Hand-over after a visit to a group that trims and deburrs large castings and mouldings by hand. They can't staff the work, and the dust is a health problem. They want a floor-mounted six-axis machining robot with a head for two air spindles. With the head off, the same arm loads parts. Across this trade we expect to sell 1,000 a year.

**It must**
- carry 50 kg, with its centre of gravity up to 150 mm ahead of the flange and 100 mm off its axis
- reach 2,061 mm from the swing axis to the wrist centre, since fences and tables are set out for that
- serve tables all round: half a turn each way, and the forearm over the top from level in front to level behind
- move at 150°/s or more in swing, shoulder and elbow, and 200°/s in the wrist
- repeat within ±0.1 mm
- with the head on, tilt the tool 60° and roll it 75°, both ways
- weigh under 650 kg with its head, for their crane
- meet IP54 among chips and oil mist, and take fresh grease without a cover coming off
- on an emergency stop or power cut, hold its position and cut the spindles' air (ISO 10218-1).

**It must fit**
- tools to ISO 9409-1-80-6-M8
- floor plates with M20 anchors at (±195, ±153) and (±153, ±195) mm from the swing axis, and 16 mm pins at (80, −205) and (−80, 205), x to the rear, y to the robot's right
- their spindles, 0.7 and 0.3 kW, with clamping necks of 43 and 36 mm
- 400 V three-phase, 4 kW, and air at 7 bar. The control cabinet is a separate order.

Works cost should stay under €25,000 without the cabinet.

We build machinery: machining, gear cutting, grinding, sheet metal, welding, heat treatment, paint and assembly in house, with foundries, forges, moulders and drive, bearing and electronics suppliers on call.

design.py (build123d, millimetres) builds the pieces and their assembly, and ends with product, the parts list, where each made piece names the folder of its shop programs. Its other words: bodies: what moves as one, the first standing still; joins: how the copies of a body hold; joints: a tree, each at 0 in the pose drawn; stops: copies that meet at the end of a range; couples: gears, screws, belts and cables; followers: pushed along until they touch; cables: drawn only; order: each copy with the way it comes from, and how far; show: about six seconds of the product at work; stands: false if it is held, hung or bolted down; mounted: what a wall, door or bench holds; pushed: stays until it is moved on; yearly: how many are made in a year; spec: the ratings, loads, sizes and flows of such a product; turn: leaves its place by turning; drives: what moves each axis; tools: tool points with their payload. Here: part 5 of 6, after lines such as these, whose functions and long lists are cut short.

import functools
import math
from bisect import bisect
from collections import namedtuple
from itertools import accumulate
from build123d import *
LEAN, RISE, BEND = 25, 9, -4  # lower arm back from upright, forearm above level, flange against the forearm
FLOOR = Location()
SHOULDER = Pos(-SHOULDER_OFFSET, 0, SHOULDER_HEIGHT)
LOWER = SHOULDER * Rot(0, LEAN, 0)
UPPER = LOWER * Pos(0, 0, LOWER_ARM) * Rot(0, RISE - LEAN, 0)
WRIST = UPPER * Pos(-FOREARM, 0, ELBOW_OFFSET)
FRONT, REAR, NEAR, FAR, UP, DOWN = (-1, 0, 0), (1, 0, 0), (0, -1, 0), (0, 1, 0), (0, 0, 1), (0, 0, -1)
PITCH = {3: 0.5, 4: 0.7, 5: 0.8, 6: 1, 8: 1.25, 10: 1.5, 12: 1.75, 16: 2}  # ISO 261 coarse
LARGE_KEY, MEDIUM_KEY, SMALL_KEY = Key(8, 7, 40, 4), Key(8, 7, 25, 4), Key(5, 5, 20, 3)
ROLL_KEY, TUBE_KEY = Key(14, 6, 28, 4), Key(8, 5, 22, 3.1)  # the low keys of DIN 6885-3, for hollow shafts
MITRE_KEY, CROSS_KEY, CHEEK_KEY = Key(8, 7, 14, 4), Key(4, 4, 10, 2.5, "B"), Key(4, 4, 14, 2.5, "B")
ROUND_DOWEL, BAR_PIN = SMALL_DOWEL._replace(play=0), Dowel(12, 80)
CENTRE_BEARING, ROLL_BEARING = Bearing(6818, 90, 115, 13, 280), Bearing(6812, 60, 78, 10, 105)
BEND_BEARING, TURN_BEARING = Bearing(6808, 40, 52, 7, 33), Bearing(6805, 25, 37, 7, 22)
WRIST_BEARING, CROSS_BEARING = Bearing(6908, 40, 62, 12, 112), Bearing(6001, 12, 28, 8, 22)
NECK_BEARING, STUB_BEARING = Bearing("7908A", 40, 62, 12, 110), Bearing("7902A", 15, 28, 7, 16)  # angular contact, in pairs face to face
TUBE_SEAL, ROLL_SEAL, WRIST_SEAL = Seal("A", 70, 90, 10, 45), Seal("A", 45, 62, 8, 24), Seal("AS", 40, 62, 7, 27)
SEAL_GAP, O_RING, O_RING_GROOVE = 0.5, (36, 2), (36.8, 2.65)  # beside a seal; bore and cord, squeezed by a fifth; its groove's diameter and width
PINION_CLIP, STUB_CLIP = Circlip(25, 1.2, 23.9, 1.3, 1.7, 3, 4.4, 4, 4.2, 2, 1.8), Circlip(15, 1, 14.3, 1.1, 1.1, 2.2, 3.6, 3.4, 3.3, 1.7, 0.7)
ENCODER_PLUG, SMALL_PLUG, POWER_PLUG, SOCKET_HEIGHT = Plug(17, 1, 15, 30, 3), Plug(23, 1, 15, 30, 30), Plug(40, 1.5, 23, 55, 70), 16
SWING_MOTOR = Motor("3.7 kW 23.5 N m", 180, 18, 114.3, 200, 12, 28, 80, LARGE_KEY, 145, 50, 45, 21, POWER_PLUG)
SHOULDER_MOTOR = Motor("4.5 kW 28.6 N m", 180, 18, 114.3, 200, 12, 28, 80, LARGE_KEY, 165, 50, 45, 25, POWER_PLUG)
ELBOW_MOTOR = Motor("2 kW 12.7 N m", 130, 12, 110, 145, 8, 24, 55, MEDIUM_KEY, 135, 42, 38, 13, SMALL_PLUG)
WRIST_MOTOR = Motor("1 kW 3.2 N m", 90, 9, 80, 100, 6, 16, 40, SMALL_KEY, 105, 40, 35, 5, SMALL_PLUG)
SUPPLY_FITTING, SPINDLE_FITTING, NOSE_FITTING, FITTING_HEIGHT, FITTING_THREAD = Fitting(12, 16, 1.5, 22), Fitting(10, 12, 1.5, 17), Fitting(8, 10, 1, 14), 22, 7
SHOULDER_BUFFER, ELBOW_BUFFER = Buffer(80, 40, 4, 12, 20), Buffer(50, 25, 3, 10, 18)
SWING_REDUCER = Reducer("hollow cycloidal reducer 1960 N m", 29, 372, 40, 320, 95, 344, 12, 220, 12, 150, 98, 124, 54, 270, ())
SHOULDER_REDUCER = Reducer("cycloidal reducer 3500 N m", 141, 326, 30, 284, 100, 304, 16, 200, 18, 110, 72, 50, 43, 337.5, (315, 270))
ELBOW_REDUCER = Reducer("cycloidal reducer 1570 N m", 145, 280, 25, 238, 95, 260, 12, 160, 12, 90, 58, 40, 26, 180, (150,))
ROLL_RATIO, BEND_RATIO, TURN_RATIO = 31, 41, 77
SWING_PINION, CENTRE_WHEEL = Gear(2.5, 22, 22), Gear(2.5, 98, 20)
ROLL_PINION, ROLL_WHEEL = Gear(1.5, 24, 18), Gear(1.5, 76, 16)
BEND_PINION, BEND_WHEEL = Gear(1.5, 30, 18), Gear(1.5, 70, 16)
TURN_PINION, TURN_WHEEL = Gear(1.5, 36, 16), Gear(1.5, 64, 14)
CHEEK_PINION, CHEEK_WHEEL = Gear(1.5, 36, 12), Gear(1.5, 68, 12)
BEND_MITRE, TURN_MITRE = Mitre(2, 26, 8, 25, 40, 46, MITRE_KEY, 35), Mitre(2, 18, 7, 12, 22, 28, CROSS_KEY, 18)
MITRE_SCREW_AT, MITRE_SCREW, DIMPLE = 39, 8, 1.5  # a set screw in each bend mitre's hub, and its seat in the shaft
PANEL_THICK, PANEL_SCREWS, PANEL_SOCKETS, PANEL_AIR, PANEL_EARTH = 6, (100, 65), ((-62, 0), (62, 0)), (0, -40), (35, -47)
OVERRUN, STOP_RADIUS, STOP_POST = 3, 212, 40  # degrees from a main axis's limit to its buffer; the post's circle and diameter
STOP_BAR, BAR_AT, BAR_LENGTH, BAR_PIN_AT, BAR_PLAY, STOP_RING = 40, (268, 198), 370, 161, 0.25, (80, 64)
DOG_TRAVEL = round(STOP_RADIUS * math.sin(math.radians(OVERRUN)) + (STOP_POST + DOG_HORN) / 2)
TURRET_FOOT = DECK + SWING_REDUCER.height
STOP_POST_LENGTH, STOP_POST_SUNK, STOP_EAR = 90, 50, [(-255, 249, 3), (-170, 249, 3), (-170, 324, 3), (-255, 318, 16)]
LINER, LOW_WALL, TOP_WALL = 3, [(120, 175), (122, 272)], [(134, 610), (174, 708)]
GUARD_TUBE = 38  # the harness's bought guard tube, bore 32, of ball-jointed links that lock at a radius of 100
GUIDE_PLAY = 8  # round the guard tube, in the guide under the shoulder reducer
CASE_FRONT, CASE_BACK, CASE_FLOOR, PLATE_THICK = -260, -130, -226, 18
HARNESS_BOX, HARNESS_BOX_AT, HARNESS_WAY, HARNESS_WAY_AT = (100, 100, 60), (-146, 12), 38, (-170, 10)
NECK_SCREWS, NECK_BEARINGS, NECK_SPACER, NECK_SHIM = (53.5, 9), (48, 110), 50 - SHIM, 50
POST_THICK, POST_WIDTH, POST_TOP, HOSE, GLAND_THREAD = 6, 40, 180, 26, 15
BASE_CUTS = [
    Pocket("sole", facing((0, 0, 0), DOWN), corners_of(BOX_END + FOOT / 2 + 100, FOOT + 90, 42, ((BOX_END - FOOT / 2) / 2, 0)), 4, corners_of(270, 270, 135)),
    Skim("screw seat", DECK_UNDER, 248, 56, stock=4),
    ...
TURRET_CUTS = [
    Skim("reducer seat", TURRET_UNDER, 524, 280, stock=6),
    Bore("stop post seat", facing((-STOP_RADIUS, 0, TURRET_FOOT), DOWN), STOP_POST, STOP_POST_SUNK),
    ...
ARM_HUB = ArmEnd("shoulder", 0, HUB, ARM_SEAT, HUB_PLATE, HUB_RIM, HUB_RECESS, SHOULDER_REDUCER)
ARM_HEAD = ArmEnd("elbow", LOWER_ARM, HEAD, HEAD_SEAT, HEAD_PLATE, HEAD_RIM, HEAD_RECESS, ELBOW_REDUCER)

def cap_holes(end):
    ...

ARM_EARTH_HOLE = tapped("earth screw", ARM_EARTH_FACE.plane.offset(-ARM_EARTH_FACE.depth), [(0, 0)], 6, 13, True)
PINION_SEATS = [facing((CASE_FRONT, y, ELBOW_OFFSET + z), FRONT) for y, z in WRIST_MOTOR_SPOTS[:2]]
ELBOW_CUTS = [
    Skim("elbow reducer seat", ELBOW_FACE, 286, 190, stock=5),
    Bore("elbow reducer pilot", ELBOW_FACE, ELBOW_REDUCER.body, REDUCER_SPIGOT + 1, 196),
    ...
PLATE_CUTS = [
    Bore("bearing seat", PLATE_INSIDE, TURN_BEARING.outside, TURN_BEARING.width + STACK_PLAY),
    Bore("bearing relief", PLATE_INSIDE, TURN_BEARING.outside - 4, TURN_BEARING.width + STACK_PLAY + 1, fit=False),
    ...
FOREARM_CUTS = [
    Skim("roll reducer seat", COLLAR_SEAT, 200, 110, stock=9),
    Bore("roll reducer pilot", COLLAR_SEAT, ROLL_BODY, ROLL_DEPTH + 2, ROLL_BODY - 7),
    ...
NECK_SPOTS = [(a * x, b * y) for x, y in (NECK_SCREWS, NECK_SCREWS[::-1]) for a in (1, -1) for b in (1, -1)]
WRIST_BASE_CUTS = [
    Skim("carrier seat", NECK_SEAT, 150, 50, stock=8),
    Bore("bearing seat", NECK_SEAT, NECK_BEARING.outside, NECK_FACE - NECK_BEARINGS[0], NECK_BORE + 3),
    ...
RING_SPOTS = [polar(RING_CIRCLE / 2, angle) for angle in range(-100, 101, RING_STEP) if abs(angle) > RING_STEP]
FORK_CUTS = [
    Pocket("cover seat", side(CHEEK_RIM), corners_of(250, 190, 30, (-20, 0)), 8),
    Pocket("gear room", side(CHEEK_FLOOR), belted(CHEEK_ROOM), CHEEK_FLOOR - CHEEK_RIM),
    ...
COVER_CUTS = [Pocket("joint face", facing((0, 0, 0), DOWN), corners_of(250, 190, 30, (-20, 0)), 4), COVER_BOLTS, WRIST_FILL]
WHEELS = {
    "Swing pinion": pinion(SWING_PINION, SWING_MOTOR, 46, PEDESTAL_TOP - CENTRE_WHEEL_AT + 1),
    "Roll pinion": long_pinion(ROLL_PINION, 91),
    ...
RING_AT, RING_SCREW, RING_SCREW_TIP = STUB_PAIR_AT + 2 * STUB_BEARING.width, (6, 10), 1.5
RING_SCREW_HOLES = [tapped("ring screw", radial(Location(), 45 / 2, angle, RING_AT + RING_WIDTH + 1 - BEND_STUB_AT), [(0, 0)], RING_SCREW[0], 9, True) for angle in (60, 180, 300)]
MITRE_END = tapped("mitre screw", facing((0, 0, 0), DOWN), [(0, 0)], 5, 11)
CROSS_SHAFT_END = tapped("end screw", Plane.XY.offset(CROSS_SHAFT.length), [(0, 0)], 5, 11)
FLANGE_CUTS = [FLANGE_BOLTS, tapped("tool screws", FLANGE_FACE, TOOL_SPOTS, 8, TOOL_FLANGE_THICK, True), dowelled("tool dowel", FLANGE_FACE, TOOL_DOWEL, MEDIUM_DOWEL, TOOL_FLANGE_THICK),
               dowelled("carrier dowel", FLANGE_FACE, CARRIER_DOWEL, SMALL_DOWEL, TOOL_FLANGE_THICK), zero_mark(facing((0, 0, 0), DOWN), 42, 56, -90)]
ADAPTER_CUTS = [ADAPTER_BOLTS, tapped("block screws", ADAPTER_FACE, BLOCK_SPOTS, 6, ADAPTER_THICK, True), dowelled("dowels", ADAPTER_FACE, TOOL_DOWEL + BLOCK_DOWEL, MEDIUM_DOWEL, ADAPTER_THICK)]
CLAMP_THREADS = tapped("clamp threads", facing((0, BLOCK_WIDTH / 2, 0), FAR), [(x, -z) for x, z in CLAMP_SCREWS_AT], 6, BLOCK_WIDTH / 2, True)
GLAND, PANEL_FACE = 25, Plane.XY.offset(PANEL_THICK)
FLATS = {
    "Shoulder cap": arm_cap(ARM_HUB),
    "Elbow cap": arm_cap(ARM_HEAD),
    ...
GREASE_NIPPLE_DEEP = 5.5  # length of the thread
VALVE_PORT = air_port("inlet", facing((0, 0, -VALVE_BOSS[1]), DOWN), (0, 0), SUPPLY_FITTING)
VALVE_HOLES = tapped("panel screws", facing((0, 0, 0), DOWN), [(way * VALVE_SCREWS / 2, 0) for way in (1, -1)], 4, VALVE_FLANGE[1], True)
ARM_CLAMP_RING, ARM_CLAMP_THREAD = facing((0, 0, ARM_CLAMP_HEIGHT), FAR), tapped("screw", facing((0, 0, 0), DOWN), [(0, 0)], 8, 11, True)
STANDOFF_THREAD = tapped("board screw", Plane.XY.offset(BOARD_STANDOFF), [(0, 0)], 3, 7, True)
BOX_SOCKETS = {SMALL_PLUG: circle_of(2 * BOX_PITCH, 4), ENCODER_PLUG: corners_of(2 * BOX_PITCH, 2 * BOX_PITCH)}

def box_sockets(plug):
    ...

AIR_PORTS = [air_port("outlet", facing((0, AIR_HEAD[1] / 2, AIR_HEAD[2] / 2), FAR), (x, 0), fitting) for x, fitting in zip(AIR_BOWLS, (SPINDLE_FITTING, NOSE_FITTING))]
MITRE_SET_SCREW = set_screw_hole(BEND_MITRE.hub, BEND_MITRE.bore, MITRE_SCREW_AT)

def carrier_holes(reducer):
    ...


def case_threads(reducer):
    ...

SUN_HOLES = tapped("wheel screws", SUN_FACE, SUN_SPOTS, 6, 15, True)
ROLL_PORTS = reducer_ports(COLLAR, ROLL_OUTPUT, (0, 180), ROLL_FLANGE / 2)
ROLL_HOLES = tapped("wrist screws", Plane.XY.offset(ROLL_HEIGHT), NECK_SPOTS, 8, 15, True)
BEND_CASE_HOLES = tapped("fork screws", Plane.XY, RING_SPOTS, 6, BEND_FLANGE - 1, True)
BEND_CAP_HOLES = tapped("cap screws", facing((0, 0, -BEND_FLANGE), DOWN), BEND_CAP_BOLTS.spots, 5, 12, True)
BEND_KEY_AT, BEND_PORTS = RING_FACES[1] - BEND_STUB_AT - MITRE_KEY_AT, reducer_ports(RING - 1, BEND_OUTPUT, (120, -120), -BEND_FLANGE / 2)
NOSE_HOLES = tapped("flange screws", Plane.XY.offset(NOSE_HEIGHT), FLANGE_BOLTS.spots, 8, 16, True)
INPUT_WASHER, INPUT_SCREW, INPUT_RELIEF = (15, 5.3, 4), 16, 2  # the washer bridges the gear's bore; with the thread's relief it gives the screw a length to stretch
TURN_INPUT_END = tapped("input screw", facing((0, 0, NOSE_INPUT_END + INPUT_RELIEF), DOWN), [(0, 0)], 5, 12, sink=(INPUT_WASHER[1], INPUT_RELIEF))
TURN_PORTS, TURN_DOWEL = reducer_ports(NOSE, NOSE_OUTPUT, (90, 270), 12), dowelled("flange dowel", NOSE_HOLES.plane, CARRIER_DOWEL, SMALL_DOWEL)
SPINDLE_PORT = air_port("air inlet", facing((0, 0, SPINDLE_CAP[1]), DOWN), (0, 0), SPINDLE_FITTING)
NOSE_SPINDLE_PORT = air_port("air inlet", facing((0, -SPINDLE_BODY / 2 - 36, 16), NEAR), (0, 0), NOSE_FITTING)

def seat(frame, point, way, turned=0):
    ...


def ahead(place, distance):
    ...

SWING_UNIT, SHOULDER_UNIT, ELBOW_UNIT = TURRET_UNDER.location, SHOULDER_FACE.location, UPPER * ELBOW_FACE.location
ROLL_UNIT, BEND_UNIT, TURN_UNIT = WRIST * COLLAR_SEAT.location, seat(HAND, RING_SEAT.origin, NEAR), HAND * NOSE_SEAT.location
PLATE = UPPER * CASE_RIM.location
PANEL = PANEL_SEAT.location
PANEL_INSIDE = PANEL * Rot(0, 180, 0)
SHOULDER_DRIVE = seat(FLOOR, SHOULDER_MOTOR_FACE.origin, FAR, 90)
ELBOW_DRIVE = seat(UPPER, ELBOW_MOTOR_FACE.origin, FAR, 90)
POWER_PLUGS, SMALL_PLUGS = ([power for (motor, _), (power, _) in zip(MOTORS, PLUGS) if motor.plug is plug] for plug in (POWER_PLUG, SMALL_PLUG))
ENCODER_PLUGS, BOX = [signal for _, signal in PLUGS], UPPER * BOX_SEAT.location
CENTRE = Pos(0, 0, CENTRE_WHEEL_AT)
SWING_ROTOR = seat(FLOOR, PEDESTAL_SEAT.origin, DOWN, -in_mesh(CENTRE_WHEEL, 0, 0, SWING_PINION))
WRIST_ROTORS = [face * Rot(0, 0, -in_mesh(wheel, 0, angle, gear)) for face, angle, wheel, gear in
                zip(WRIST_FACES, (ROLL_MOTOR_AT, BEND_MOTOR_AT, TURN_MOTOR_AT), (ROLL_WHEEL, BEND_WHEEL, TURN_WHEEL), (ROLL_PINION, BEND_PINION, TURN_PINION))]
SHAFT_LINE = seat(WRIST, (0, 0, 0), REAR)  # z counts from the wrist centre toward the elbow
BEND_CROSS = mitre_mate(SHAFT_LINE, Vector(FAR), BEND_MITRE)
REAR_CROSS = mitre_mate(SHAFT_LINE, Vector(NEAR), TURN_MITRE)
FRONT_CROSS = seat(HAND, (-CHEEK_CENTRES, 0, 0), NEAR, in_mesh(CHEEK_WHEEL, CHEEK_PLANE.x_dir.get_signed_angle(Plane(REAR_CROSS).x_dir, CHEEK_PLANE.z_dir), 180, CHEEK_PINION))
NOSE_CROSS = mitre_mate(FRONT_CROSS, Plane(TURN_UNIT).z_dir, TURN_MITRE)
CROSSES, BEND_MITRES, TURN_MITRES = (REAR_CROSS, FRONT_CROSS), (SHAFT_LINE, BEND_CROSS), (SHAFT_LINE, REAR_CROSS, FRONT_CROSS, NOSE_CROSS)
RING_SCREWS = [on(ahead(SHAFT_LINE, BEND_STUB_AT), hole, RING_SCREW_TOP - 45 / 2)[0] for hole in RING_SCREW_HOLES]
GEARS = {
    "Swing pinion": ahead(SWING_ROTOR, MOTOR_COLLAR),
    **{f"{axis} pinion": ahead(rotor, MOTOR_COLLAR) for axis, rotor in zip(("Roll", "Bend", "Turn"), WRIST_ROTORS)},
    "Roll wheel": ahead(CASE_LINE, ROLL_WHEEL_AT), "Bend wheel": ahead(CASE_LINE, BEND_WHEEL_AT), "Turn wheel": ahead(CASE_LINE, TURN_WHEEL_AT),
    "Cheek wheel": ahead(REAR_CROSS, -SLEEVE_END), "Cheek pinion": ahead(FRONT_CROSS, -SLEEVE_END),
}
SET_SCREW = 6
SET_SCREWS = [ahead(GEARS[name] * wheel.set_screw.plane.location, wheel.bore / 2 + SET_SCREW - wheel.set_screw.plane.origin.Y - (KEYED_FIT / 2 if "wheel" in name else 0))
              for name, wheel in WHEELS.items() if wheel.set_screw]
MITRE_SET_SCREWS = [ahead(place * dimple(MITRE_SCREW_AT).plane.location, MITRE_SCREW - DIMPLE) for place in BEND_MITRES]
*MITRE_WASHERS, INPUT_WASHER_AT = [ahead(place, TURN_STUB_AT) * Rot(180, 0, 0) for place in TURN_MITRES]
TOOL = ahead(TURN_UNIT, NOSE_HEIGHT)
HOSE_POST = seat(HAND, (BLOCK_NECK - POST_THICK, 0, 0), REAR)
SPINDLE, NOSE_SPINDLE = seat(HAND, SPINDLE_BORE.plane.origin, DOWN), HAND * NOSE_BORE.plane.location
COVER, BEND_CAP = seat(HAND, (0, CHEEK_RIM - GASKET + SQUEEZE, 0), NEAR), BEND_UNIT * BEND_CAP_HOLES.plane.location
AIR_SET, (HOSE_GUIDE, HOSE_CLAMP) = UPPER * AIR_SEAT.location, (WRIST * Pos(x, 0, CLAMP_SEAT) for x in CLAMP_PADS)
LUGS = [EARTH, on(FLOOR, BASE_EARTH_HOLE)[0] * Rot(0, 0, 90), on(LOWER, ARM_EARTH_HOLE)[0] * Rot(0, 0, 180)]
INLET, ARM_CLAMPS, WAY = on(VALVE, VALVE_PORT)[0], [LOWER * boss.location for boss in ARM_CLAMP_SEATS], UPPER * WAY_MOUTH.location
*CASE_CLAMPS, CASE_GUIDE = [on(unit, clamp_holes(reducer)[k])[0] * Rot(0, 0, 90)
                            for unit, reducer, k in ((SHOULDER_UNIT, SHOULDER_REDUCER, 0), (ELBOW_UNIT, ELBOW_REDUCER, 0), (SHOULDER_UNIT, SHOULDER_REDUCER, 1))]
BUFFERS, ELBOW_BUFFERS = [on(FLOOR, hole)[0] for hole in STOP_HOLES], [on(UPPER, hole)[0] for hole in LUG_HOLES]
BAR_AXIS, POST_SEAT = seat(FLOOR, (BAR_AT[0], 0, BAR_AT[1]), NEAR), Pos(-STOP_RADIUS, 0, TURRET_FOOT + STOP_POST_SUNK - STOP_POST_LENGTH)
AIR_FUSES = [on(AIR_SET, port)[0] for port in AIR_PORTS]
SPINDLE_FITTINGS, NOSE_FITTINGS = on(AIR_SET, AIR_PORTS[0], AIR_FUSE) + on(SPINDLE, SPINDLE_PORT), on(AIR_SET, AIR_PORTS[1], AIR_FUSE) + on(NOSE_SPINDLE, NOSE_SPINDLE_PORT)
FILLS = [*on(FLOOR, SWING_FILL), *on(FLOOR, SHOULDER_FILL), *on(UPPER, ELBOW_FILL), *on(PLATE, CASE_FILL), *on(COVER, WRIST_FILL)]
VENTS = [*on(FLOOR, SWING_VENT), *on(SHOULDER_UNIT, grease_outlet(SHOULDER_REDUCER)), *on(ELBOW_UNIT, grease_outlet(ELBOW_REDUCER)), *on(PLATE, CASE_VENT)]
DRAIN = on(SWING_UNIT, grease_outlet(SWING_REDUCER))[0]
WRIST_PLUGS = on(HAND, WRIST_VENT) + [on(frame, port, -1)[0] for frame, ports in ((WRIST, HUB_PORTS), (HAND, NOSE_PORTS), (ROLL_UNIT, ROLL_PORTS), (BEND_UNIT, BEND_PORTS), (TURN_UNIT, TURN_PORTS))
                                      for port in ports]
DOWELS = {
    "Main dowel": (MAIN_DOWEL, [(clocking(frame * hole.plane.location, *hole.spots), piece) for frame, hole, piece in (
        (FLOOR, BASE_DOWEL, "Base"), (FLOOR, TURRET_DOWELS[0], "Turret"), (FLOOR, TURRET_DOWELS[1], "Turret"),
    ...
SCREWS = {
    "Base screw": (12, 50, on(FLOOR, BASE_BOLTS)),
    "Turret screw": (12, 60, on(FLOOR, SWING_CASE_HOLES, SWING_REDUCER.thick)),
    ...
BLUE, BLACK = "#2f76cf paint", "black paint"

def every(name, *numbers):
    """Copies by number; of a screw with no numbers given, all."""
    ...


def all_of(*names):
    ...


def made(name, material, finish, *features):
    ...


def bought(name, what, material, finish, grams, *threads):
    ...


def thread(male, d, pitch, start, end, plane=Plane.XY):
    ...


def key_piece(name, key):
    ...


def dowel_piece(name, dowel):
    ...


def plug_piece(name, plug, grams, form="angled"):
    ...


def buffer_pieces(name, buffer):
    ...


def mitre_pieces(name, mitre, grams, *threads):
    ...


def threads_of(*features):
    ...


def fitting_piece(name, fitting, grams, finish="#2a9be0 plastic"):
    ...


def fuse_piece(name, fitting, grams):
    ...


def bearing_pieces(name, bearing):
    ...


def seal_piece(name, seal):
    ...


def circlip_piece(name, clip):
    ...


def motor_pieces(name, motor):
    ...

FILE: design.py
def reducer_pieces(name, reducer, *input_threads):
    what, grams, pieces = f"{reducer.name}, {reducer.ratio} to 1, two-stage, with main bearings and seal", 1000 * reducer.kg, {}
    for part, share, material, finish, threads in (("case", 0.3, "alloy steel", BLUE, threads_of(*case_threads(reducer))), ("carrier", 0.42, "alloy steel", "grey steel", carrier_holes(reducer).threads()),
                                                   ("disc", 0.07, "bearing steel", "ground steel", []), ("crank", 0.02, "alloy steel", "bright steel", []),
                                                   ("bearing", 0.03, "bearing steel", "ground steel", []), ("seal", 0.002, "rubber NBR", "black rubber", []),
                                                   ("input", 0.038 if input_threads else 0.016, "alloy steel", "bright steel", input_threads)):
        pieces |= bought(f"{name} reducer {part}", what, material, finish, share * grams, *threads)
    return pieces


def wrist_reducer_pieces(name, what, kg, fixed_threads, carrier_threads, input_threads=(), case_share=0.42):
    return (bought(f"{name} reducer case", what, "alloy steel", BLUE, 1000 * case_share * kg, *fixed_threads)
            | bought(f"{name} reducer carrier", what, "alloy steel", "grey steel", 1000 * (0.95 - case_share) * kg, *carrier_threads)
            | bought(f"{name} reducer input", what, "alloy steel", "bright steel", 50 * kg, *input_threads))


GEAR_STEEL, ALLOY, CAST_ALLOY = "case-hardening steel 16MnCr5", "aluminium 6061-T6", "aluminium A356"
SPINDLE_UNIT, NOSE_SPINDLE_UNIT = "air motor spindle 0.7 kW 20000 rpm, 43 mm neck, with collet and cutter", "air motor spindle 0.3 kW 25000 rpm, 36 mm neck, with collet and burr"
LINER_STRIP = f"rubber edge protection strip {LINER} thick, cut to length"
SOCKET_HOUSING = "rectangular connector 16B, keyed bulkhead housing with gasket, cable clamp frame"
# The foundry solution-treats and ages the A356 castings to T6 before they are milled
PIECES = {
    **made("Base", "ductile iron", BLUE, *BASE_CUTS),
    **made("Turret", "ductile iron", BLUE, *TURRET_CUTS),
    **made("Lower arm", CAST_ALLOY, BLUE, cap_holes(ARM_HUB), cap_holes(ARM_HEAD), ARM_EARTH_HOLE),
    **made("Elbow housing", CAST_ALLOY, BLUE, *ELBOW_CUTS),
    **made("Motor plate", ALLOY, BLUE, *PLATE_CUTS),
    **made("Forearm", CAST_ALLOY, BLUE, *FOREARM_CUTS),
    **made("Wrist base", CAST_ALLOY, BLUE, *WRIST_BASE_CUTS),
    **made("Wrist fork", CAST_ALLOY, BLUE, *FORK_CUTS),
    **made("Wrist cover", CAST_ALLOY, BLUE, *COVER_CUTS),
    **made("Bend cap", CAST_ALLOY, BLUE),
    **made("Wrist gasket", "rubber NBR", "black rubber"),
    **made("Shoulder cap", "steel DC01", BLUE),
    **made("Elbow cap", "steel DC01", BLUE),
    **made("Connector panel", "mild steel S235", BLUE, *FLATS["Connector panel"].drilled),
    **made("Battery board", "FR4", "green"),
    **made("Cable tube", "steel C45", "ground steel"),
    **made("Stop post", "alloy steel 42CrMo4", "zinc steel"),
    **made("Centre wheel", GEAR_STEEL, "grey steel"),
    **{name: entry for gear, wheel in WHEELS.items() for name, entry in made(gear, GEAR_STEEL, "grey steel", wheel.set_screw).items()},
    **made("Roll shaft", "steel C45", "ground steel"),
    **made("Bend shaft", "steel C45", "ground steel"),
    **made("Turn shaft", "alloy steel 42CrMo4", "ground steel"),
    **made("Bend stub", "alloy steel 42CrMo4", "bright steel", *RING_SCREW_HOLES),
    **made("Turn stub", GEAR_STEEL, "ground steel", MITRE_END),
    **made("Cross shaft", "alloy steel 42CrMo4", "bright steel", CROSS_SHAFT_END, MITRE_END),
    **made("Cross sleeve", "steel C45", "bright steel"),
    **made("Neck spacer", ALLOY, "aluminium"),
    **made("Tool flange", "alloy steel 42CrMo4", "blackened steel", *FLANGE_CUTS),
    **made("Head adapter", ALLOY, "aluminium", *ADAPTER_CUTS),
    **made("Spindle block", ALLOY, "#3c5c8c paint", CLAMP_THREADS),
    **made("Hose post", "stainless steel 304", "stainless steel"),
    **made("Thrust ring", "steel C45", "bright steel"),
    **made("Stop dog", "alloy steel 42CrMo4", "zinc steel"),
    **made("Stop bar", "alloy steel 42CrMo4", "zinc steel"),
    **motor_pieces("Swing", SWING_MOTOR), **motor_pieces("Shoulder", SHOULDER_MOTOR), **motor_pieces("Elbow", ELBOW_MOTOR), **motor_pieces("Wrist", WRIST_MOTOR),
    **reducer_pieces("Swing", SWING_REDUCER, *SUN_HOLES.threads()), **reducer_pieces("Shoulder", SHOULDER_REDUCER), **reducer_pieces("Elbow", ELBOW_REDUCER),
    **wrist_reducer_pieces("Roll", f"hollow cycloidal reducer 265 N m, {ROLL_RATIO} to 1, with main bearing and seals", 6.2, threads_of(*ROLL_PORTS), ROLL_HOLES.threads(), case_share=0.24),
    **wrist_reducer_pieces("Bend", f"flat cycloidal reducer 265 N m, {BEND_RATIO} to 1, with main bearing and seals", 5, threads_of(BEND_CASE_HOLES, BEND_CAP_HOLES, *BEND_PORTS), []),
    **wrist_reducer_pieces("Turn", f"cycloidal reducer 160 N m, {TURN_RATIO} to 1, with main bearing and seals", 2.6, threads_of(*TURN_PORTS), NOSE_HOLES.threads(), TURN_INPUT_END.threads()),
    **bearing_pieces("Centre bearing", CENTRE_BEARING), **bearing_pieces("Roll bearing", ROLL_BEARING), **bearing_pieces("Bend bearing", BEND_BEARING),
    **bearing_pieces("Turn bearing", TURN_BEARING), **bearing_pieces("Pinion bearing", TURN_BEARING),
    **bearing_pieces("Wrist bearing", WRIST_BEARING), **bearing_pieces("Cross bearing", CROSS_BEARING),
    **bearing_pieces("Neck bearing", NECK_BEARING), **bearing_pieces("Stub bearing", STUB_BEARING),
    **bought("Needle cup", "drawn cup needle bearing HK1412, 14 x 20 x 12", "case-hardened sheet steel", "bright steel", 5.78),
    **bought("Needle cage", "drawn cup needle bearing HK1412, 14 x 20 x 12", "bearing steel 100Cr6 needles in a steel cage", "bright steel", 4.73),
    **seal_piece("Tube seal", TUBE_SEAL), **seal_piece("Roll seal", ROLL_SEAL), **seal_piece("Wrist seal", WRIST_SEAL), "Sleeve O-ring": {"bought": f"ORING {O_RING[0]}x{O_RING[1]}"},
    **circlip_piece("Pinion circlip", PINION_CLIP), **circlip_piece("Stub circlip", STUB_CLIP),
    **bought("Neck shim", f"shim ring DIN988 {NECK_SHIM} x {NECK_BEARING.outside}, 0.3 to 0.7 thick as needed", "steel", "bright steel", 4),
    **bought("Ring screw", f"cone-point set screw ISO4027 M{RING_SCREW[0]}x{RING_SCREW[1]}, 45H", "alloy steel", "blackened steel", 1.4, thread(True, RING_SCREW[0], PITCH[RING_SCREW[0]], 0, -RING_SCREW[1])),
    **mitre_pieces("Bend", BEND_MITRE, 175, *MITRE_SET_SCREW.threads()), **mitre_pieces("Turn", TURN_MITRE, 50),
    **key_piece("Large motor key", LARGE_KEY), **key_piece("Elbow motor key", MEDIUM_KEY), **key_piece("Wrist motor key", SMALL_KEY), **key_piece("Tube key", TUBE_KEY),
    **key_piece("Shaft key", SMALL_KEY), **key_piece("Mitre key", MITRE_KEY), **key_piece("Cross key", CROSS_KEY), **key_piece("Roll key", ROLL_KEY), **key_piece("Cheek key", CHEEK_KEY),
    **{name: entry for washer in ("Gear washer", "Mitre washer") for name, entry in bought(washer, "large washer ISO7093 M5, 5.3 x 15 x 1.2", "steel", "zinc steel", 1.5).items()},
    **bought("Input washer", "thick washer M5, 5.3 x 15 x 4, hardened", "steel", "blackened steel", 4.9),
    **plug_piece("Motor plug", SMALL_PLUG, 90), **plug_piece("Power plug", POWER_PLUG, 380), **plug_piece("Encoder plug", ENCODER_PLUG, 50),
    **plug_piece("Box power plug", SMALL_PLUG, 70, "straight"), **plug_piece("Box encoder plug", ENCODER_PLUG, 40, "straight"),
    **bought("Harness socket", f"{SOCKET_HOUSING} and modules of 3 x 70 A, 6 x 40 A and 9 x 10 A for the motors and 12 x 10 A for their brakes, with earth, 690 V", "aluminium", "grey paint", 360),
    **bought("Signal socket", f"{SOCKET_HOUSING} and modules of 72 x 10 A", "aluminium", "grey paint", 300),
    **bought("Harness box", "sealed junction box 100 x 100 x 60, with four M23 power sockets 30 A, four M17 encoder sockets, an air coupling and a gland", "aluminium", BLACK, 750,
             *(thread(True, plug.thread, plug.pitch, -10, 0, socket) for plug in BOX_SOCKETS for socket in box_sockets(plug))),
    **bought("Cell box", "battery box with two AA lithium thionyl cells, 3.6 V, with plug", "PP", "black plastic", 50),
    **bought("Standoff", "hexagon standoff M3 x 10, male and female", "brass", "brass", 2, thread(True, 3, 0.5, 0, -PANEL_THICK), *STANDOFF_THREAD.threads()),
    **bought("Dump valve", "3/2 safety dump valve 24 V 3 W for panel mounting, normally shut, with spool monitor and silencer, 1200 l/min, 10 bar", "aluminium", "aluminium", 210,
             *threads_of(VALVE_PORT, VALVE_HOLES)),
    **fitting_piece("Air inlet", SUPPLY_FITTING, 38, "nickel"),
    **fitting_piece("Spindle fitting", SPINDLE_FITTING, 24), **fitting_piece("Nose fitting", NOSE_FITTING, 16),
    **fuse_piece("Spindle fuse", SPINDLE_FITTING, 16), **fuse_piece("Nose fuse", NOSE_FITTING, 11),
    **bought("Air set", "air filter and oiler with two 24 V valves, 1000 l/min", "aluminium", "white plastic", 400, *(thread for port in AIR_PORTS for thread in port.threads())),
    **bought("Earth lug", "ring terminal M6 with captive toothed washer, 6 mm2", "copper", "tin", 3),
    **bought("Tube grommet", "split cable grommet for an 80 mm hole, eight cables", "rubber NBR", "black rubber", 55),
    **bought("Low window liner", LINER_STRIP, "rubber NBR", "black rubber", 18), **bought("Top window liner", LINER_STRIP, "rubber NBR", "black rubber", 30),
    **bought("Way grommet", f"split multi-hole sealing insert for a {HARNESS_WAY} mm hole, lines of 16, 12 and 11 mm, IP65", "rubber NBR", "black rubber", 45),

    **bought("Case clamp", f"rubber-lined hinged clamp {GUARD_TUBE} mm, with foot", "aluminium", "aluminium", 25),
    **bought("Case guide", f"hinged sliding conduit holder, bore {GUARD_TUBE + GUIDE_PLAY} mm, with foot", "PA6", "black plastic", 13),
    **bought("Arm clamp", f"rubber-lined hinged clamp {GUARD_TUBE} mm, with M8 boss", "aluminium", "aluminium", 22, *ARM_CLAMP_THREAD.threads()),
    **bought("Hose clamp", "conduit holder for 26 mm hose", "PA6", "grey plastic", 14), **bought("Hose guide", "sliding conduit holder for 26 mm hose", "PA6", "grey plastic", 12),
    **bought("Hose gland", "conduit gland M25 for 26 mm hose", "PA6", "black plastic", 16, thread(True, GLAND, 1.5, 0, -GLAND_THREAD)),
    **bought("Gland nut", "lock nut M25x1.5", "PA6", "black plastic", 4, thread(False, GLAND, 1.5, 0, 6)),
    **buffer_pieces("Buffer", SHOULDER_BUFFER), **buffer_pieces("Elbow buffer", ELBOW_BUFFER),
    **bought("Stop ring", f"solid polyurethane buffer ring {STOP_RING[0]} x {STOP_BAR} x {STOP_RING[1]}, 90 Shore A", "TPU", "black rubber", 290),
    **bought("Grease nipple", "grease nipple M8x1, DIN 71412 A, straight", "zinc steel", "zinc steel", 4.4, thread(True, 8, 1, -GREASE_NIPPLE_DEEP, 0)),
    **{name: entry for plug in ("Vent plug", "Drain plug")
       for name, entry in bought(plug, "screw plug DIN908 M8x1, steel, hexagon socket 4", "mild steel S235", "zinc steel", 5, thread(True, 8, 1, 0, -8)).items()},
    **bought("Wrist plug", "taper screw plug DIN906 M8x1, steel, hexagon socket 4", "mild steel S235", "zinc steel", 2.5, thread(True, 8, 1, 0, -8)),
    **bought("Spindle body", SPINDLE_UNIT, "steel", "bright steel", 1300), **bought("Spindle shaft", SPINDLE_UNIT, "steel", "bright steel", 300),
    **bought("Spindle motor", SPINDLE_UNIT, "aluminium", "#27358c paint", 250, *SPINDLE_PORT.threads()),
    **bought("Nose spindle body", NOSE_SPINDLE_UNIT, "steel", "grey steel", 700, *NOSE_SPINDLE_PORT.threads()), **bought("Nose spindle shaft", NOSE_SPINDLE_UNIT, "steel", "blackened steel", 140),
    "Set screw": {"bought": f"ISO4026 M5x{SET_SCREW}"}, "Mitre set screw": {"bought": f"ISO4026 M5x{MITRE_SCREW}"},
    "Shoulder washer": {"bought": "ISO7089 M12"}, "Elbow washer": {"bought": "ISO7089 M12"},
    **{name: entry for pin, (dowel, _) in DOWELS.items() for name, entry in dowel_piece(pin, dowel).items()},
    **{name: {"bought": f"ISO4762 M{size}x{length}"} for name, (size, length, _) in SCREWS.items()},
}


def motor_case(name, k=1):
    return [f"{name} motor {part}-{k}" for part in ("stator", "brake", "encoder")]


def case_side(name):
    return all_of(f"{name} reducer case", every(f"{name} reducer bearing", 1, 2), f"{name} reducer seal")


def carrier_side(name):
    return all_of(f"{name} reducer carrier", every(f"{name} reducer disc", 1, 2), every(f"{name} reducer crank", 1, 2, 3))


def wrist_rotor(axis, k):
    return [f"Wrist motor rotor-{k}", f"Wrist motor key-{k}", f"{axis} pinion-1", f"Set screw-{k + 1}", *[f"Pinion bearing inner-{k}", f"Pinion circlip-{k}"] * (k <= len(PINION_SEATS))]


def turn_mitre(k):
    """The turn axis's mitre gears, counted from the forearm to the nose."""
    return f"Turn mitre {'gear' if k % 2 else 'mate'}-{(k + 1) // 2}"


def turn_mitre_set(k):
    fastening = [f"Mitre washer-{k}", f"Mitre screw-{k}"] if k <= len(MITRE_WASHERS) else ["Input washer-1", "Input screw-1"]
    return [turn_mitre(k), f"Turn shim-{k}", f"Cross key-{k}", *fastening]


def bend_mitre_set(k):
    return [("Bend mitre gear-1", "Bend mitre mate-1")[k - 1], *(f"{name}-{k}" for name in ("Bend shim", "Mitre key", "Mitre set screw"))]


def cross_train(k, gear):
    return [f"Cross shaft-{k}", *turn_mitre_set(k + 1), f"{gear}-1", f"Gear washer-{k}", f"Cheek gear screw-{k}", f"Cheek key-{k}", *every("Cross bearing inner", 2 * k - 1, 2 * k)]


SHOULDER_WASHERS, ELBOW_WASHERS = (every(f"{end.name.title()} washer", *range(1, end.reducer.out_screws + 1)) for end in (ARM_HUB, ARM_HEAD))
BODIES = {
    "base": all_of("Base", carrier_side("Swing")),
    "dog": ["Stop dog-1"],
    "turret": all_of("Turret", case_side("Swing"), case_side("Shoulder"), motor_case("Swing"), motor_case("Shoulder"), every("Swing motor bearing", 1, 2), every("Shoulder motor bearing", 1, 2),
                     "Centre bearing outer", "Tube seal", "Tube grommet", "Stop post", "Drain plug", "Case clamp", "Case guide", every("Case clamp screw", 1, 3), every("Main dowel", 2, 3),
                     every("Buffer", 1, 2), every("Buffer plate", 1, 2), every("Power plug", 1, 2), every("Encoder plug", 1, 2), every("Grease nipple", 1, 2), every("Vent plug", 1, 2),
                     "Turret screw", "Large motor screw", "Hoist screw", "Shoulder case screw"),
    "lower arm": all_of("Lower arm", carrier_side("Shoulder"), carrier_side("Elbow"), "Shoulder cap", "Elbow cap", "Shoulder carrier screw", "Elbow carrier screw", "Cap screw",
                        SHOULDER_WASHERS, ELBOW_WASHERS, "Low window liner", "Top window liner", every("Arm clamp", 1, 2), "Arm clamp screw",
                        every("Main dowel", 4, 5), every("Earth lug", 3), every("Bond screw", 2)),
    "upper arm": all_of("Elbow housing", "Motor plate", "Forearm", case_side("Elbow"), motor_case("Elbow"), *(motor_case("Wrist", k) for k in (1, 2, 3)), "Roll reducer case", "Roll bearing outer", "Roll seal",
                        every("Elbow motor bearing", 1, 2), every("Wrist motor bearing", 1, 2, 4), every("Turn bearing outer", 2), every("Pinion bearing outer", 1, 2),
                        every("Main dowel", 6), "Plate dowel", "Plate diamond pin", "Root dowel", "Wrist dowel", every("Elbow buffer", 1, 2), every("Elbow buffer plate", 1, 2),
                        *(every(name, 1, 2, 3, 4) for name in ("Motor plug", "Box power plug", "Box encoder plug")), every("Encoder plug", 3, 4, 5, 6),
                        every("Grease nipple", 3, 4), every("Vent plug", 3, 4), every("Wrist plug", 6, 7), every("Case clamp", 2), every("Case clamp screw", 2), "Way grommet",
                        "Harness box", "Air set", "Spindle fuse", "Nose fuse", "Spindle fitting", "Nose fitting", "Hose guide", "Hose clamp", "Elbow case screw", "Elbow motor screw", "Motor plate screw", "Wrist motor screw",
                        "Forearm screw", "Roll case screw", "Hose clamp screw", "Bracket screw", "Air set screw", "Harness box screw"),
    "wrist": all_of("Wrist base", "Roll reducer carrier", "Bend reducer carrier", "Wrist bearing outer", "Wrist seal", every("Neck bearing outer", 1, 2), "Neck spacer", "Neck shim",
                    every("Wrist dowel", 2, 3), every("Wrist plug", 2, 3), "Neck screw", "Bend carrier screw"),
    "fork": all_of("Wrist fork", "Bend reducer case", "Turn reducer case", "Bend cap", "Wrist cover", "Wrist gasket", every("Cross sleeve", 1, 2), every("Cross bearing outer", 1, 2, 3, 4),
                   "Wrist bearing inner", every("Sleeve O-ring", 1, 2), every("Grease nipple", 5), every("Wrist dowel", 4, 5), every("Wrist plug", 1, 4, 5, 8, 9, 10, 11),
                   "Bend case screw", "Bridge screw", "Bend cap screw", "Sleeve screw", "Wrist cover screw", "Nose screw"),
    "flange": all_of("Tool flange", "Turn reducer carrier", every("Wrist dowel", 6), every("Tool dowel", 1, 2), "Head adapter", "Spindle block", "Hose post", "Hose gland", "Gland nut",
                     "Spindle body", "Spindle motor", "Nose spindle body", every("Spindle fitting", 2), every("Nose fitting", 2), "Flange screw", "Adapter screw", "Block screw", "Post screw", "Clamp screw"),
    "cutter": ["Spindle shaft-1"],
    "burr": ["Nose spindle shaft-1"],
    "centre wheel": all_of("Centre wheel", "Swing reducer input", "Centre bearing inner", "Centre wheel screw"),
    "swing rotor": all_of("Swing motor rotor", "Large motor key", "Swing pinion", "Set screw"),
    "shoulder rotor": all_of("Shoulder motor rotor", every("Large motor key", 2), "Shoulder reducer input"),
    "elbow rotor": all_of("Elbow motor rotor", "Elbow motor key", "Elbow reducer input"),
    "roll shaft": all_of("Roll shaft", "Roll wheel", "Roll reducer input", "Roll bearing inner", "Bend bearing outer", every("Roll key", 1, 2), every("Set screw", 5)),
    "bend shaft": all_of("Bend shaft", "Bend wheel", "Bend stub", bend_mitre_set(1), "Bend bearing inner", "Turn bearing outer", every("Neck bearing inner", 1, 2),
                         "Needle cup", every("Stub bearing outer", 1, 2), "Thrust ring", every("Ring screw", 1, 2, 3), every("Tube key", 1, 2), every("Set screw", 6)),
    "turn shaft": all_of("Turn shaft", "Turn wheel", "Turn stub", turn_mitre_set(1), every("Turn bearing inner", 1, 2), every("Stub bearing inner", 1, 2), "Stub circlip",
                         every("Shaft key", 1, 2), every("Set screw", 7)),
    "roll rotor": wrist_rotor("Roll", 1), "bend rotor": wrist_rotor("Bend", 2), "turn rotor": wrist_rotor("Turn", 3),
    "bend motor bearing": ["Wrist motor bearing-3"], "turn motor bearing": ["Wrist motor bearing-5"], "turn motor end bearing": ["Wrist motor bearing-6"],
    "needle cage": ["Needle cage-1"],
    "bend input": ["Bend reducer input-1", *bend_mitre_set(2)],
    "rear cross shaft": cross_train(1, "Cheek wheel"), "front cross shaft": cross_train(2, "Cheek pinion"),
    "turn input": ["Turn reducer input-1", *turn_mitre_set(4)],
}


def hinge(name, carried_by, place, moves=None, limits=None, drawn=0):
    """A joint about a place's z; its limits count from the robot's zero, and drawn is where it stands."""
    joint = {"name": name, "type": "hinge", "on": carried_by, "moves": moves or name, "at": list(place.position), "axis": list(Plane(place).z_dir)}
    return joint | ({"range": [limit - drawn for limit in limits]} if limits else {})


# The ranges are the robot's, with a bare flange. Buffers stop the swing, the shoulder and the elbow 3 degrees past their limits.
# The controller ends the elbow's travel at 170 degrees, before the guard tube bears on the lower arm and a wrist motor.
# With the machining head on, the controller is set to what its hose allows: bend from -125 to 70 degrees, and roll and turn 90 each way, in any mix
JOINTS = [
    hinge("swing", "base", Pos(0, 0, TURRET_FOOT), "turret", (-180, 180)),
    hinge("shoulder", "turret", seat(SHOULDER, (0, 0, 0), NEAR), "lower arm", (-90, 135), -LEAN),
    hinge("elbow", "lower arm", seat(UPPER, (0, 0, 0), FAR), "upper arm", (-80, 206), RISE - LEAN),
    hinge("roll", "upper arm", SHAFT_LINE, "wrist", (-360, 360)),
    hinge("bend", "wrist", BEND_CROSS, "fork", (-125, 125), BEND),
    hinge("turn", "fork", TOOL, "flange", (-360, 360)),
    hinge("cutter", "flange", SPINDLE), hinge("burr", "flange", NOSE_SPINDLE),
    hinge("dog", "base", BAR_AXIS, limits=(-DOG_TRAVEL, DOG_TRAVEL)) | {"type": "slide"},
    hinge("centre wheel", "turret", CENTRE), hinge("swing rotor", "turret", SWING_ROTOR),
    hinge("shoulder rotor", "turret", SHOULDER_DRIVE), hinge("elbow rotor", "upper arm", ELBOW_DRIVE),
    hinge("roll shaft", "upper arm", GEARS["Roll wheel"]), hinge("roll rotor", "upper arm", WRIST_ROTORS[0]),
    hinge("bend shaft", "wrist", SHAFT_LINE), hinge("bend motor bearing", "upper arm", WRIST_ROTORS[1]), hinge("bend rotor", "bend motor bearing", WRIST_ROTORS[1]),
    hinge("needle cage", "wrist", SHAFT_LINE), hinge("turn shaft", "needle cage", SHAFT_LINE), hinge("turn motor bearing", "upper arm", WRIST_ROTORS[2]),
    hinge("turn motor end bearing", "turn motor bearing", WRIST_ROTORS[2]), hinge("turn rotor", "turn motor end bearing", WRIST_ROTORS[2]),
    hinge("bend input", "fork", BEND_CROSS), hinge("rear cross shaft", "fork", REAR_CROSS), hinge("front cross shaft", "fork", FRONT_CROSS), hinge("turn input", "fork", NOSE_CROSS),
]
STOPS = [{"joint": joint["name"], "at": limit + way * overrun, "between": [copy, other]}
         for name, overrun, copy, others in (("shoulder", OVERRUN, "Lower arm-1", every("Buffer", 2, 1)), ("elbow", OVERRUN, "Lower arm-1", every("Elbow buffer", 2, 1)),
                                             ("dog", 0, "Stop dog-1", every("Stop ring", 1, 2)))
         for joint in JOINTS if joint["name"] == name for limit, way, other in zip(joint["range"], (-1, 1), others)]


def couple(follows, drive, ratio, follower, driver):
    return {"follows": follows, "drive": drive, "ratio": ratio, "between": [follower, driver]}


def reduced(follows, drive, ratio, name):
    return couple(follows, drive, ratio, f"{name} reducer input-1", f"{name} reducer carrier-1") | {"unit": True}


SWING_STEP, ROLL_STEP, BEND_STEP, TURN_STEP, CHEEK_STEP = (wheel.teeth / gear.teeth for wheel, gear in (
    (CENTRE_WHEEL, SWING_PINION), (ROLL_WHEEL, ROLL_PINION), (BEND_WHEEL, BEND_PINION), (TURN_WHEEL, TURN_PINION), (CHEEK_PINION, CHEEK_WHEEL)))
COUPLES = [
    reduced("centre wheel", "swing", -SWING_REDUCER.ratio, "Swing"), couple("swing rotor", "centre wheel", SWING_STEP, "Swing pinion-1", "Centre wheel-1"),
    reduced("shoulder rotor", "shoulder", -SHOULDER_REDUCER.ratio, "Shoulder"),
    reduced("elbow rotor", "elbow", -ELBOW_REDUCER.ratio, "Elbow"),
    reduced("roll shaft", "roll", ROLL_RATIO, "Roll"), couple("roll rotor", "roll shaft", ROLL_STEP, "Roll pinion-1", "Roll wheel-1"),
    reduced("bend input", "bend", -BEND_RATIO, "Bend"), couple("bend shaft", "bend input", 1 / BEND_RATIO - 1, "Bend mitre gear-1", "Bend mitre mate-1"),
    *(couple(follows, drive, BEND_STEP, "Bend pinion-1", "Bend wheel-1") for follows, drive in (("bend rotor", "bend shaft"), ("bend motor bearing", "roll"))),
    reduced("turn input", "turn", TURN_RATIO, "Turn"), couple("front cross shaft", "turn input", -1, turn_mitre(3), turn_mitre(4)),
    couple("rear cross shaft", "front cross shaft", -CHEEK_STEP, "Cheek wheel-1", "Cheek pinion-1"), couple("turn shaft", "rear cross shaft", -1, turn_mitre(1), turn_mitre(2)),
    couple("needle cage", "bend", 1, turn_mitre(1), turn_mitre(2)),
    *(couple(follows, drive, TURN_STEP, "Turn pinion-1", "Turn wheel-1") for follows, drive in (("turn rotor", "turn shaft"), ("turn motor end bearing", "needle cage"), ("turn motor bearing", "roll"))),
]


def drive(joint, motor, rated, peak, speed, k=1, **more):
    return {"joint": joint, "by": [f"{motor} motor stator-{k}", f"{motor} motor rotor-{k}"], "rated": rated, "peak": peak, "speed": speed, "brake": True, **more}


# Rated torque is the lesser of the reducer's and of motor torque x ratio x efficiency (0.85 main axes, 0.75 wrist); peak is the reducer's.
DRIVES = [
    drive("swing", "Swing", 1960, 4900, 180),  # 23.5 N m x 129
    drive("shoulder", "Shoulder", 3400, 7800, 178),  # 28.6 N m x 141
    drive("elbow", "Elbow", 1560, 3900, 178),  # 12.7 N m x 145
    drive("roll", "Wrist", 230, 600, 250, 1),  # 3.2 N m x 98
    drive("bend", "Wrist", 225, 600, 250, 2, **{"with": "roll"}),  # 3.2 N m x 93
    drive("turn", "Wrist", 160, 400, 360, 3, **{"with": "bend"}),  # 3.2 N m x 72; it turns with roll as well as with bend
    # The air spindles have no brake: they run down when the dump valve vents their line
    {"joint": "cutter", "by": ["Spindle body-1", "Spindle shaft-1"], "rated": 0.33, "peak": 0.6, "speed": 120000},  # 0.7 kW at 20000 rpm
    {"joint": "burr", "by": ["Nose spindle body-1", "Nose spindle shaft-1"], "rated": 0.11, "peak": 0.2, "speed": 150000},  # 0.3 kW at 25000 rpm
]

# The metal faces of reducers, motors, motor plate, forearm, connector panel and dump valve are closed with liquid gasket, which is not drawn
# Each ball bearing is pressed by one ring only, and its other ring slides
PRESSED = [
    ("Cable tube-1", "Base-1"), ("Tube seal-1", "Turret-1"), ("Tube grommet-1", "Turret-1"), ("Way grommet-1", "Elbow housing-1"), ("Way grommet-1", "Harness box-1"),
    ("Stop post-1", "Turret-1"), *((ring, "Stop bar-1") for ring in every("Stop ring", 1, 2)), ("Roll seal-1", "Forearm-1"), ("Wrist seal-1", "Wrist base-1"),
    *((f"{name}-{k}", f"{piece}-1") for name, (_, seats) in DOWELS.items() for k, (_, piece) in enumerate(seats, 1)),
    *((f"{axis} bearing inner-1", f"{axis} wheel-1") for axis in ("Centre", "Roll", "Bend", "Turn")), ("Turn bearing inner-2", "Turn wheel-1"),
    ("Pinion bearing inner-1", "Roll pinion-1"), ("Pinion bearing inner-2", "Bend pinion-1"), ("Wrist bearing outer-1", "Wrist base-1"), ("Needle cup-1", "Bend stub-1"),
    *((f"{name} bearing inner-{k}", stub) for name, stub in (("Neck", "Bend stub-1"), ("Stub", "Turn stub-1")) for k in (1, 2)),
    *((f"Cross bearing inner-{k}", f"Cross shaft-{(k + 1) // 2}") for k in (1, 2, 3, 4)),
    ("Bend mitre gear-1", "Bend stub-1"), ("Bend mitre mate-1", "Bend reducer input-1"),
    *((turn_mitre(k), shaft) for k, shaft in enumerate(("Turn stub-1", "Cross shaft-1", "Cross shaft-2"), 1)),
    *((f"{key}-{k}", f"{axis} shaft-1") for key, axis in (("Roll key", "Roll"), ("Tube key", "Bend"), ("Shaft key", "Turn")) for k in (1, 2)),
]
CLAMPED = [("Spindle body-1", "Spindle block-1"), ("Nose spindle body-1", "Spindle block-1")]
# The buffers come bonded to their plates
GLUED = [("Low window liner-1", "Lower arm-1"), ("Top window liner-1", "Lower arm-1"), *((f"{name}-{k}", f"{name} plate-{k}") for name in ("Buffer", "Elbow buffer") for k in (1, 2))]
SPRUNG = [("Pinion circlip-1", "Roll pinion-1"), ("Pinion circlip-2", "Bend pinion-1"), ("Stub circlip-1", "Turn stub-1")]
JOINS = [[*pair, how] for pairs, how in ((PRESSED, "press"), (CLAMPED, "clamp"), (SPRUNG, "snap"), (GLUED, "glue")) for pair in pairs]


# ---------------------------------------------------------------- order of assembly
def put(names, place=None, travel=0, way=1):
    """One step: these copies come along a place's z, from its +z side or (way -1) from the other."""
    names = names if isinstance(names, list) else [names] if names[0] == "@" else every(names)
    return {"put": names} | ({"from": list(Plane(place).z_dir * way), "travel": travel} if place else {})


def screwed(name, *numbers):
    _, length, places = SCREWS[name]
    return put(every(name, *numbers), places[numbers[0] - 1 if numbers else 0], length + 1)


def group(name, *steps):
    return {"group": name, "steps": list(steps)}


def rings(name, k=1):
    return [f"{name} inner-{k}", f"{name} outer-{k}"]


def tucked(names, *moves):
    """One step of several straight moves, from the place outward."""
    return {"put": names, "path": [list(move) for move in moves]}


def keyed(copy, shaft_place):
    return put([copy], shaft_place * Rot(0, 90, 0), 10)


def keyed_from_end(copy, shaft_place, travel=25):
    return tucked([copy], Plane(shaft_place).x_dir * 4.2, Plane(shaft_place).z_dir * -travel)


def pinned(name, *numbers):
    dowel, seats = DOWELS[name]
    return [put([f"{name}-{k}"], seats[k - 1][0], dowel.length / 2 + 2) for k in numbers]


def buffered(name, places, travel):
    return [put([f"{name}-{k}", f"{name} plate-{k}"], place, travel) for k, place in enumerate(places, 1)]


def bend_mitre_steps(k):
    place, (gear, shim, key, screw) = BEND_MITRES[k - 1], bend_mitre_set(k)
    return [put([shim], place, 20, -1), keyed(key, place) if k == 1 else keyed_from_end(key, place), put([gear], place, 20, -1), put([screw], MITRE_SET_SCREWS[k - 1], 10)]


def turn_mitre_steps(k):
    gear, shim, key, washer, screw = turn_mitre_set(k)
    return [put([copy], TURN_MITRES[k - 1], INPUT_SCREW + 1, -1) for copy in (shim, key, gear, washer, screw)]


def ring_screws():
    """Each is brought in between the fork's cheeks and then run in."""
    return [tucked([f"Bend case screw-{k}"], Vector(NEAR) * 31, (Plane(BEND_UNIT).from_local_coords(spot) - BEND_UNIT.position) / 2) for k, spot in enumerate(RING_SPOTS, 1)]


def neck_screws():
    """Each is laid into its pocket from the side."""
    ways = [Plane(ROLL_UNIT).from_local_coords(spot) - ROLL_UNIT.position for spot in NECK_SPOTS]
    return [tucked([f"Neck screw-{k}"], Plane(ROLL_UNIT).z_dir * 31, way / 2) for k, way in enumerate(ways, 1)]


def through_window(k, along):
    """An arm clamp goes in at a window, along the arm, and onto its boss."""
    return tucked([f"Arm clamp-{k}"], *(Plane(LOWER).from_local_coords(move) - LOWER.position for move in ((0, -12, 0), along, (0, -130, 0))))


def main_reducer(name):
    return case_side(name) + carrier_side(name) + [f"{name} reducer input-1"]


def wrist_reducer(name):
    return [f"{name} reducer {part}-1" for part in ("case", "carrier", "input")]


def whole_motor(name, k=1):
    return motor_case(name, k) + [f"{name} motor rotor-{k}", *every(f"{name} motor bearing", 2 * k - 1, 2 * k)]


def motor_group(axis, name, k, key, rotor, set_screw=None):
    steps = [put(whole_motor(name, k)), keyed(key, rotor)]
    if set_screw:
        steps += [put(f"{axis} pinion", rotor, 90), put([f"Set screw-{set_screw}"], SET_SCREWS[set_screw - 1], 14)]
    return group(f"{axis.lower()} motor", *steps)


def wrist_motor_steps(axis, k):
    """A long pinion gets its bearing on the press. It goes in a little off its axis, to pass the roll wheel, and then into mesh and seat."""
    name, rotor, back = axis.lower(), WRIST_ROTORS[k - 1], Plane(PLATE).z_dir
    long = k <= len(PINION_SEATS)
    bench = [group(f"{name} pinion", put(f"{axis} pinion"), put(rings("Pinion bearing", k), rotor, 12), put([f"Pinion circlip-{k}"], rotor, 5))] * long
    motor = group(f"{name} motor", put(whole_motor("Wrist", k)), keyed(f"Wrist motor key-{k}", rotor), put(f"@{name} pinion" if long else f"{axis} pinion", rotor, 90),
                  put([f"Set screw-{k + 1}"], SET_SCREWS[k], 14))
    aside = (rotor.position - ahead(PLATE, PLATE_THICK).position).normalized() * 3
    fitted = tucked([f"@{name} motor"], back * 20, aside, back * 130) if long else put(f"@{name} motor", PLATE, 130)
    return [*bench, motor, fitted, screwed("Wrist motor screw", *range(4 * k - 3, 4 * k + 1))]


def shaft_group(axis, keys, set_screw, *bearings):
    """The wheel gets its bearings on the press, and then its shaft."""
    name = axis.lower()
    return [group(f"{name} wheel", put(f"{axis} wheel"), *(put(rings(f"{axis} bearing", k), SHAFT_LINE, 12, way) for k, way in enumerate(bearings, 1))),
            group(f"{name} shaft", put(f"{axis} shaft"), *(keyed(key, SHAFT_LINE) for key in keys), put(f"@{name} wheel", SHAFT_LINE, 70),
                  put([f"Set screw-{set_screw}"], SET_SCREWS[set_screw - 1], 16))]


def cross_group(k):
    place = CROSSES[k - 1]
    return group(f"cross shaft {k}", put([f"Cross shaft-{k}"]), put(rings("Cross bearing", 2 * k - 1), place, 24, -1), put([f"Cross sleeve-{k}"], place, 58), put(rings("Cross bearing", 2 * k), place, 30),
                 put([f"Sleeve O-ring-{k}"], place, 45, -1), *turn_mitre_steps(k + 1), keyed(f"Cheek key-{k}", place))


def one_by_one(name, places, travel, *numbers):
    return [put([f"{name}-{k}"], places[k - 1], travel) for k in numbers]


ORDER = [
    # the swing joint is built upside down on the bench
    group("swing reducer", put(main_reducer("Swing")), put("Centre wheel", CENTRE, 10), screwed("Centre wheel screw"), put(rings("Centre bearing"), CENTRE, 15), put("Drain plug", DRAIN, 10)),
    group("base", put("Base"), put("Cable tube", FLOOR, 230, -1), *pinned("Main dowel", 1), put(every("Stop ring", 1, 2), FLOOR, 90), put("Stop dog", FLOOR, 100),
          put("Stop bar", BAR_AXIS, BAR_LENGTH + 10, -1), put("Bar pin", PANEL, BAR_PIN.length + 2), put(every("Earth lug", 2), LUGS[1], 5), screwed("Bond screw", 1)),
    group("swing joint", put("Turret"), put("Tube seal", FLOOR, 90, -1), put("Stop post", FLOOR, STOP_POST_SUNK + 2, -1), *pinned("Main dowel", 2, 3), put("@swing reducer", FLOOR, 80, -1), screwed("Turret screw"),
          put("@base", FLOOR, 200, -1), screwed("Base screw")),
    put("@swing joint"),
    motor_group("Swing", "Swing", 1, "Large motor key-1", SWING_ROTOR, 1), put("@swing motor", FLOOR, 90), screwed("Large motor screw", 1, 2, 3, 4),
    *buffered("Buffer", BUFFERS, 22), screwed("Hoist screw"), put("Grease nipple", FLOOR, 20), put("Vent plug", FLOOR, 20),
    # shoulder
    group("shoulder reducer", put(main_reducer("Shoulder")), put("Case clamp", CASE_CLAMPS[0], 10), screwed("Case clamp screw", 1),
          put("Case guide", CASE_GUIDE, 10), screwed("Case clamp screw", 3), *one_by_one("Vent plug", VENTS, 10, 2)),
    put("@shoulder reducer", SHOULDER_UNIT, 80), screwed("Shoulder case screw"),
    motor_group("Shoulder", "Shoulder", 1, "Large motor key-2", SHOULDER_DRIVE), put("@shoulder motor", SHOULDER_DRIVE, 170, -1), screwed("Large motor screw", 5, 6, 7, 8),
    group("lower arm", put("Lower arm"), *pinned("Main dowel", 4, 5), put(every("Earth lug", 3), LUGS[2], 110), screwed("Bond screw", 2),
          through_window(1, (-8, 0, -122)), through_window(2, (0, 0, 115)), screwed("Arm clamp screw"), put("Low window liner", SHOULDER_UNIT, 25, -1), put("Top window liner", SHOULDER_UNIT, 25, -1)),
    put("@lower arm", SHOULDER_UNIT, 130), put(SHOULDER_WASHERS, SHOULDER_UNIT, 5), screwed("Shoulder carrier screw"), put("Shoulder cap", SHOULDER_UNIT, 10),
    # elbow
    group("elbow reducer", put(main_reducer("Elbow")), put(every("Case clamp", 2), CASE_CLAMPS[1], 10), screwed("Case clamp screw", 2), *one_by_one("Vent plug", VENTS, 10, 3)),
    group("elbow", put("Elbow housing"), *pinned("Main dowel", 6), put("@elbow reducer", ELBOW_UNIT, 140), screwed("Elbow case screw"), *pinned("Plate dowel", 1), *pinned("Plate diamond pin", 1),
          *pinned("Root dowel", 1), *buffered("Elbow buffer", ELBOW_BUFFERS, 20), put("Way grommet", WAY, 47)),
    put("@elbow", ELBOW_UNIT, 100, -1), put(ELBOW_WASHERS, ELBOW_UNIT, 5), screwed("Elbow carrier screw"), put("Elbow cap", ELBOW_UNIT, 10), screwed("Cap screw"),
    motor_group("Elbow", "Elbow", 1, "Elbow motor key-1", ELBOW_DRIVE), put("@elbow motor", ELBOW_DRIVE, 110, -1), screwed("Elbow motor screw"),
    # forearm; the roll shaft slides through its seal on a fitting sleeve, and gets its front key at the collar
    group("forearm", put("Forearm"), put("Roll seal", SHAFT_LINE, 12)), put("@forearm", SHAFT_LINE, 20, -1), screwed("Forearm screw", 1, 2, 7, 8), screwed("Forearm screw", 3, 4, 5, 6),
    *shaft_group("Roll", every("Roll key", 2), 5, -1), put("@roll shaft", SHAFT_LINE, 700), keyed_from_end("Roll key-1", SHAFT_LINE, 70),
    *pinned("Wrist dowel", 1), put(wrist_reducer("Roll"), ROLL_UNIT, 70), screwed("Roll case screw"),
    # the wrist's shafts are built on the bench; its base is bolted on while a straight driver passes the bare hub
    group("turn stub", put("Turn stub"), put("Thrust ring", SHAFT_LINE, 80, -1), *(put(rings("Stub bearing", k), SHAFT_LINE, 75, -1) for k in (2, 1)), put("Stub circlip", SHAFT_LINE, 60, -1)),
    group("stubs", put("Bend stub"), put(all_of("Needle cup", "Needle cage"), SHAFT_LINE, 130), put(rings("Neck bearing", 1), SHAFT_LINE, 35, -1), put(rings("Neck bearing", 2), SHAFT_LINE, 70),
          *bend_mitre_steps(1), put("@turn stub", SHAFT_LINE, 170), *one_by_one("Ring screw", RING_SCREWS, 12, 1, 2, 3), *turn_mitre_steps(1)),
    group("bend reducer", put(wrist_reducer("Bend")), *bend_mitre_steps(2)),
    group("turn reducer", put(wrist_reducer("Turn")), *turn_mitre_steps(4)),
    group("tool flange", put("Tool flange"), *pinned("Wrist dowel", 6), *pinned("Tool dowel", 1)),
    cross_group(1), cross_group(2),
    group("wrist base", put("Wrist base"), put("@stubs", SHAFT_LINE, 175), put("Neck spacer", SHAFT_LINE, 60), put("Neck shim", SHAFT_LINE, 10),
          put(rings("Wrist bearing"), REAR_CROSS, 22), put("Wrist seal", REAR_CROSS, 9), *pinned("Wrist dowel", 2), *one_by_one("Wrist plug", WRIST_PLUGS, 10, 2, 3)),
    put("@wrist base", ROLL_UNIT, 20), *neck_screws(),
    put("Wrist fork", TOOL, 180), *pinned("Wrist dowel", 3, 4, 5), put("@bend reducer", BEND_CROSS, 60), screwed("Bend carrier screw"), *ring_screws(), screwed("Bridge screw"),
    put("Bend cap", BEND_CAP, 25), screwed("Bend cap screw"),
    put("@cross shaft 1", REAR_CROSS, 75), put("@cross shaft 2", REAR_CROSS, 75), screwed("Sleeve screw"), put("Cheek wheel", REAR_CROSS, 20), put("Cheek pinion", REAR_CROSS, 20),
    put(every("Gear washer", 1, 2), REAR_CROSS, 5), screwed("Cheek gear screw"), put("Wrist gasket", COVER, 15), put("Wrist cover", COVER, 15), screwed("Wrist cover screw"),
    put("@turn reducer", TOOL, 35), screwed("Nose screw"), put("@tool flange", TOOL, 12), screwed("Flange screw"),
    # the two inner shafts slide in from behind, and the motor plate closes the gear case
    *shaft_group("Bend", every("Tube key", 1, 2), 6, -1), put("@bend shaft", SHAFT_LINE, 780),
    *shaft_group("Turn", every("Shaft key", 1, 2), 7, -1, 1), put("@turn shaft", SHAFT_LINE, 820),
    put("Motor plate", PLATE, 14), screwed("Motor plate screw"),
    *wrist_motor_steps("Roll", 1), *wrist_motor_steps("Bend", 2), *wrist_motor_steps("Turn", 3),
    *one_by_one("Grease nipple", FILLS, 8, 2, 3, 4, 5), *one_by_one("Vent plug", VENTS, 10, 4), *one_by_one("Wrist plug", WRIST_PLUGS, 10, 1, *range(4, len(WRIST_PLUGS) + 1)),
    # harness and connector panel
    put("Tube grommet", FLOOR, 10), put("Harness box", BOX, 70), screwed("Harness box screw"), put(every("Box power plug", 1, 2, 3, 4), BOX, 12), put(every("Box encoder plug", 1, 2, 3, 4), BOX, 12),
    *one_by_one("Power plug", POWER_PLUGS, 12, 1, 2), *one_by_one("Motor plug", SMALL_PLUGS, 12, 1, 2, 3, 4), *one_by_one("Encoder plug", ENCODER_PLUGS, 12, *range(1, 7)),
    group("panel", put("Connector panel"), put(all_of("Harness socket", "Signal socket"), PANEL, 50), screwed("Socket screw"), put("Earth lug", PANEL_INSIDE, 5), screwed("Earth screw"),
          put("Dump valve", PANEL_INSIDE, 10), screwed("Valve screw"), put("Air inlet", PANEL, 9), put(every("Standoff", 1, 2, 3, 4), PANEL_INSIDE, 8),
          put("Battery board", PANEL_INSIDE, 10), screwed("Board screw"), put("Cell box", PANEL_INSIDE, 25), screwed("Cell box screw")),
    put("@panel", PANEL, 75), screwed("Panel screw"),
    # machining head and its air line
    put("Head adapter", TOOL, 14), screwed("Adapter screw"), *pinned("Tool dowel", 2), put("Spindle block", TOOL, 12), screwed("Block screw"), put("Hose post", TOOL, 10), screwed("Post screw"),
    put("Hose gland", HOSE_POST, 17), put("Gland nut", TOOL, 11),
    put(all_of("Spindle body", "Spindle motor", "Spindle shaft"), SPINDLE, 190, -1), put(all_of("Nose spindle body", "Nose spindle shaft"), TOOL, 30), screwed("Clamp screw"),
    screwed("Bracket screw"), put("Air set", AIR_SET, 20), screwed("Air set screw"), put("Spindle fuse", AIR_FUSES[0], 9), put("Nose fuse", AIR_FUSES[1], 9), *one_by_one("Spindle fitting", SPINDLE_FITTINGS, 9, 1, 2), *one_by_one("Nose fitting", NOSE_FITTINGS, 9, 1, 2),
    put(all_of("Hose guide", "Hose clamp"), WRIST, 10), screwed("Hose clamp screw"),
]
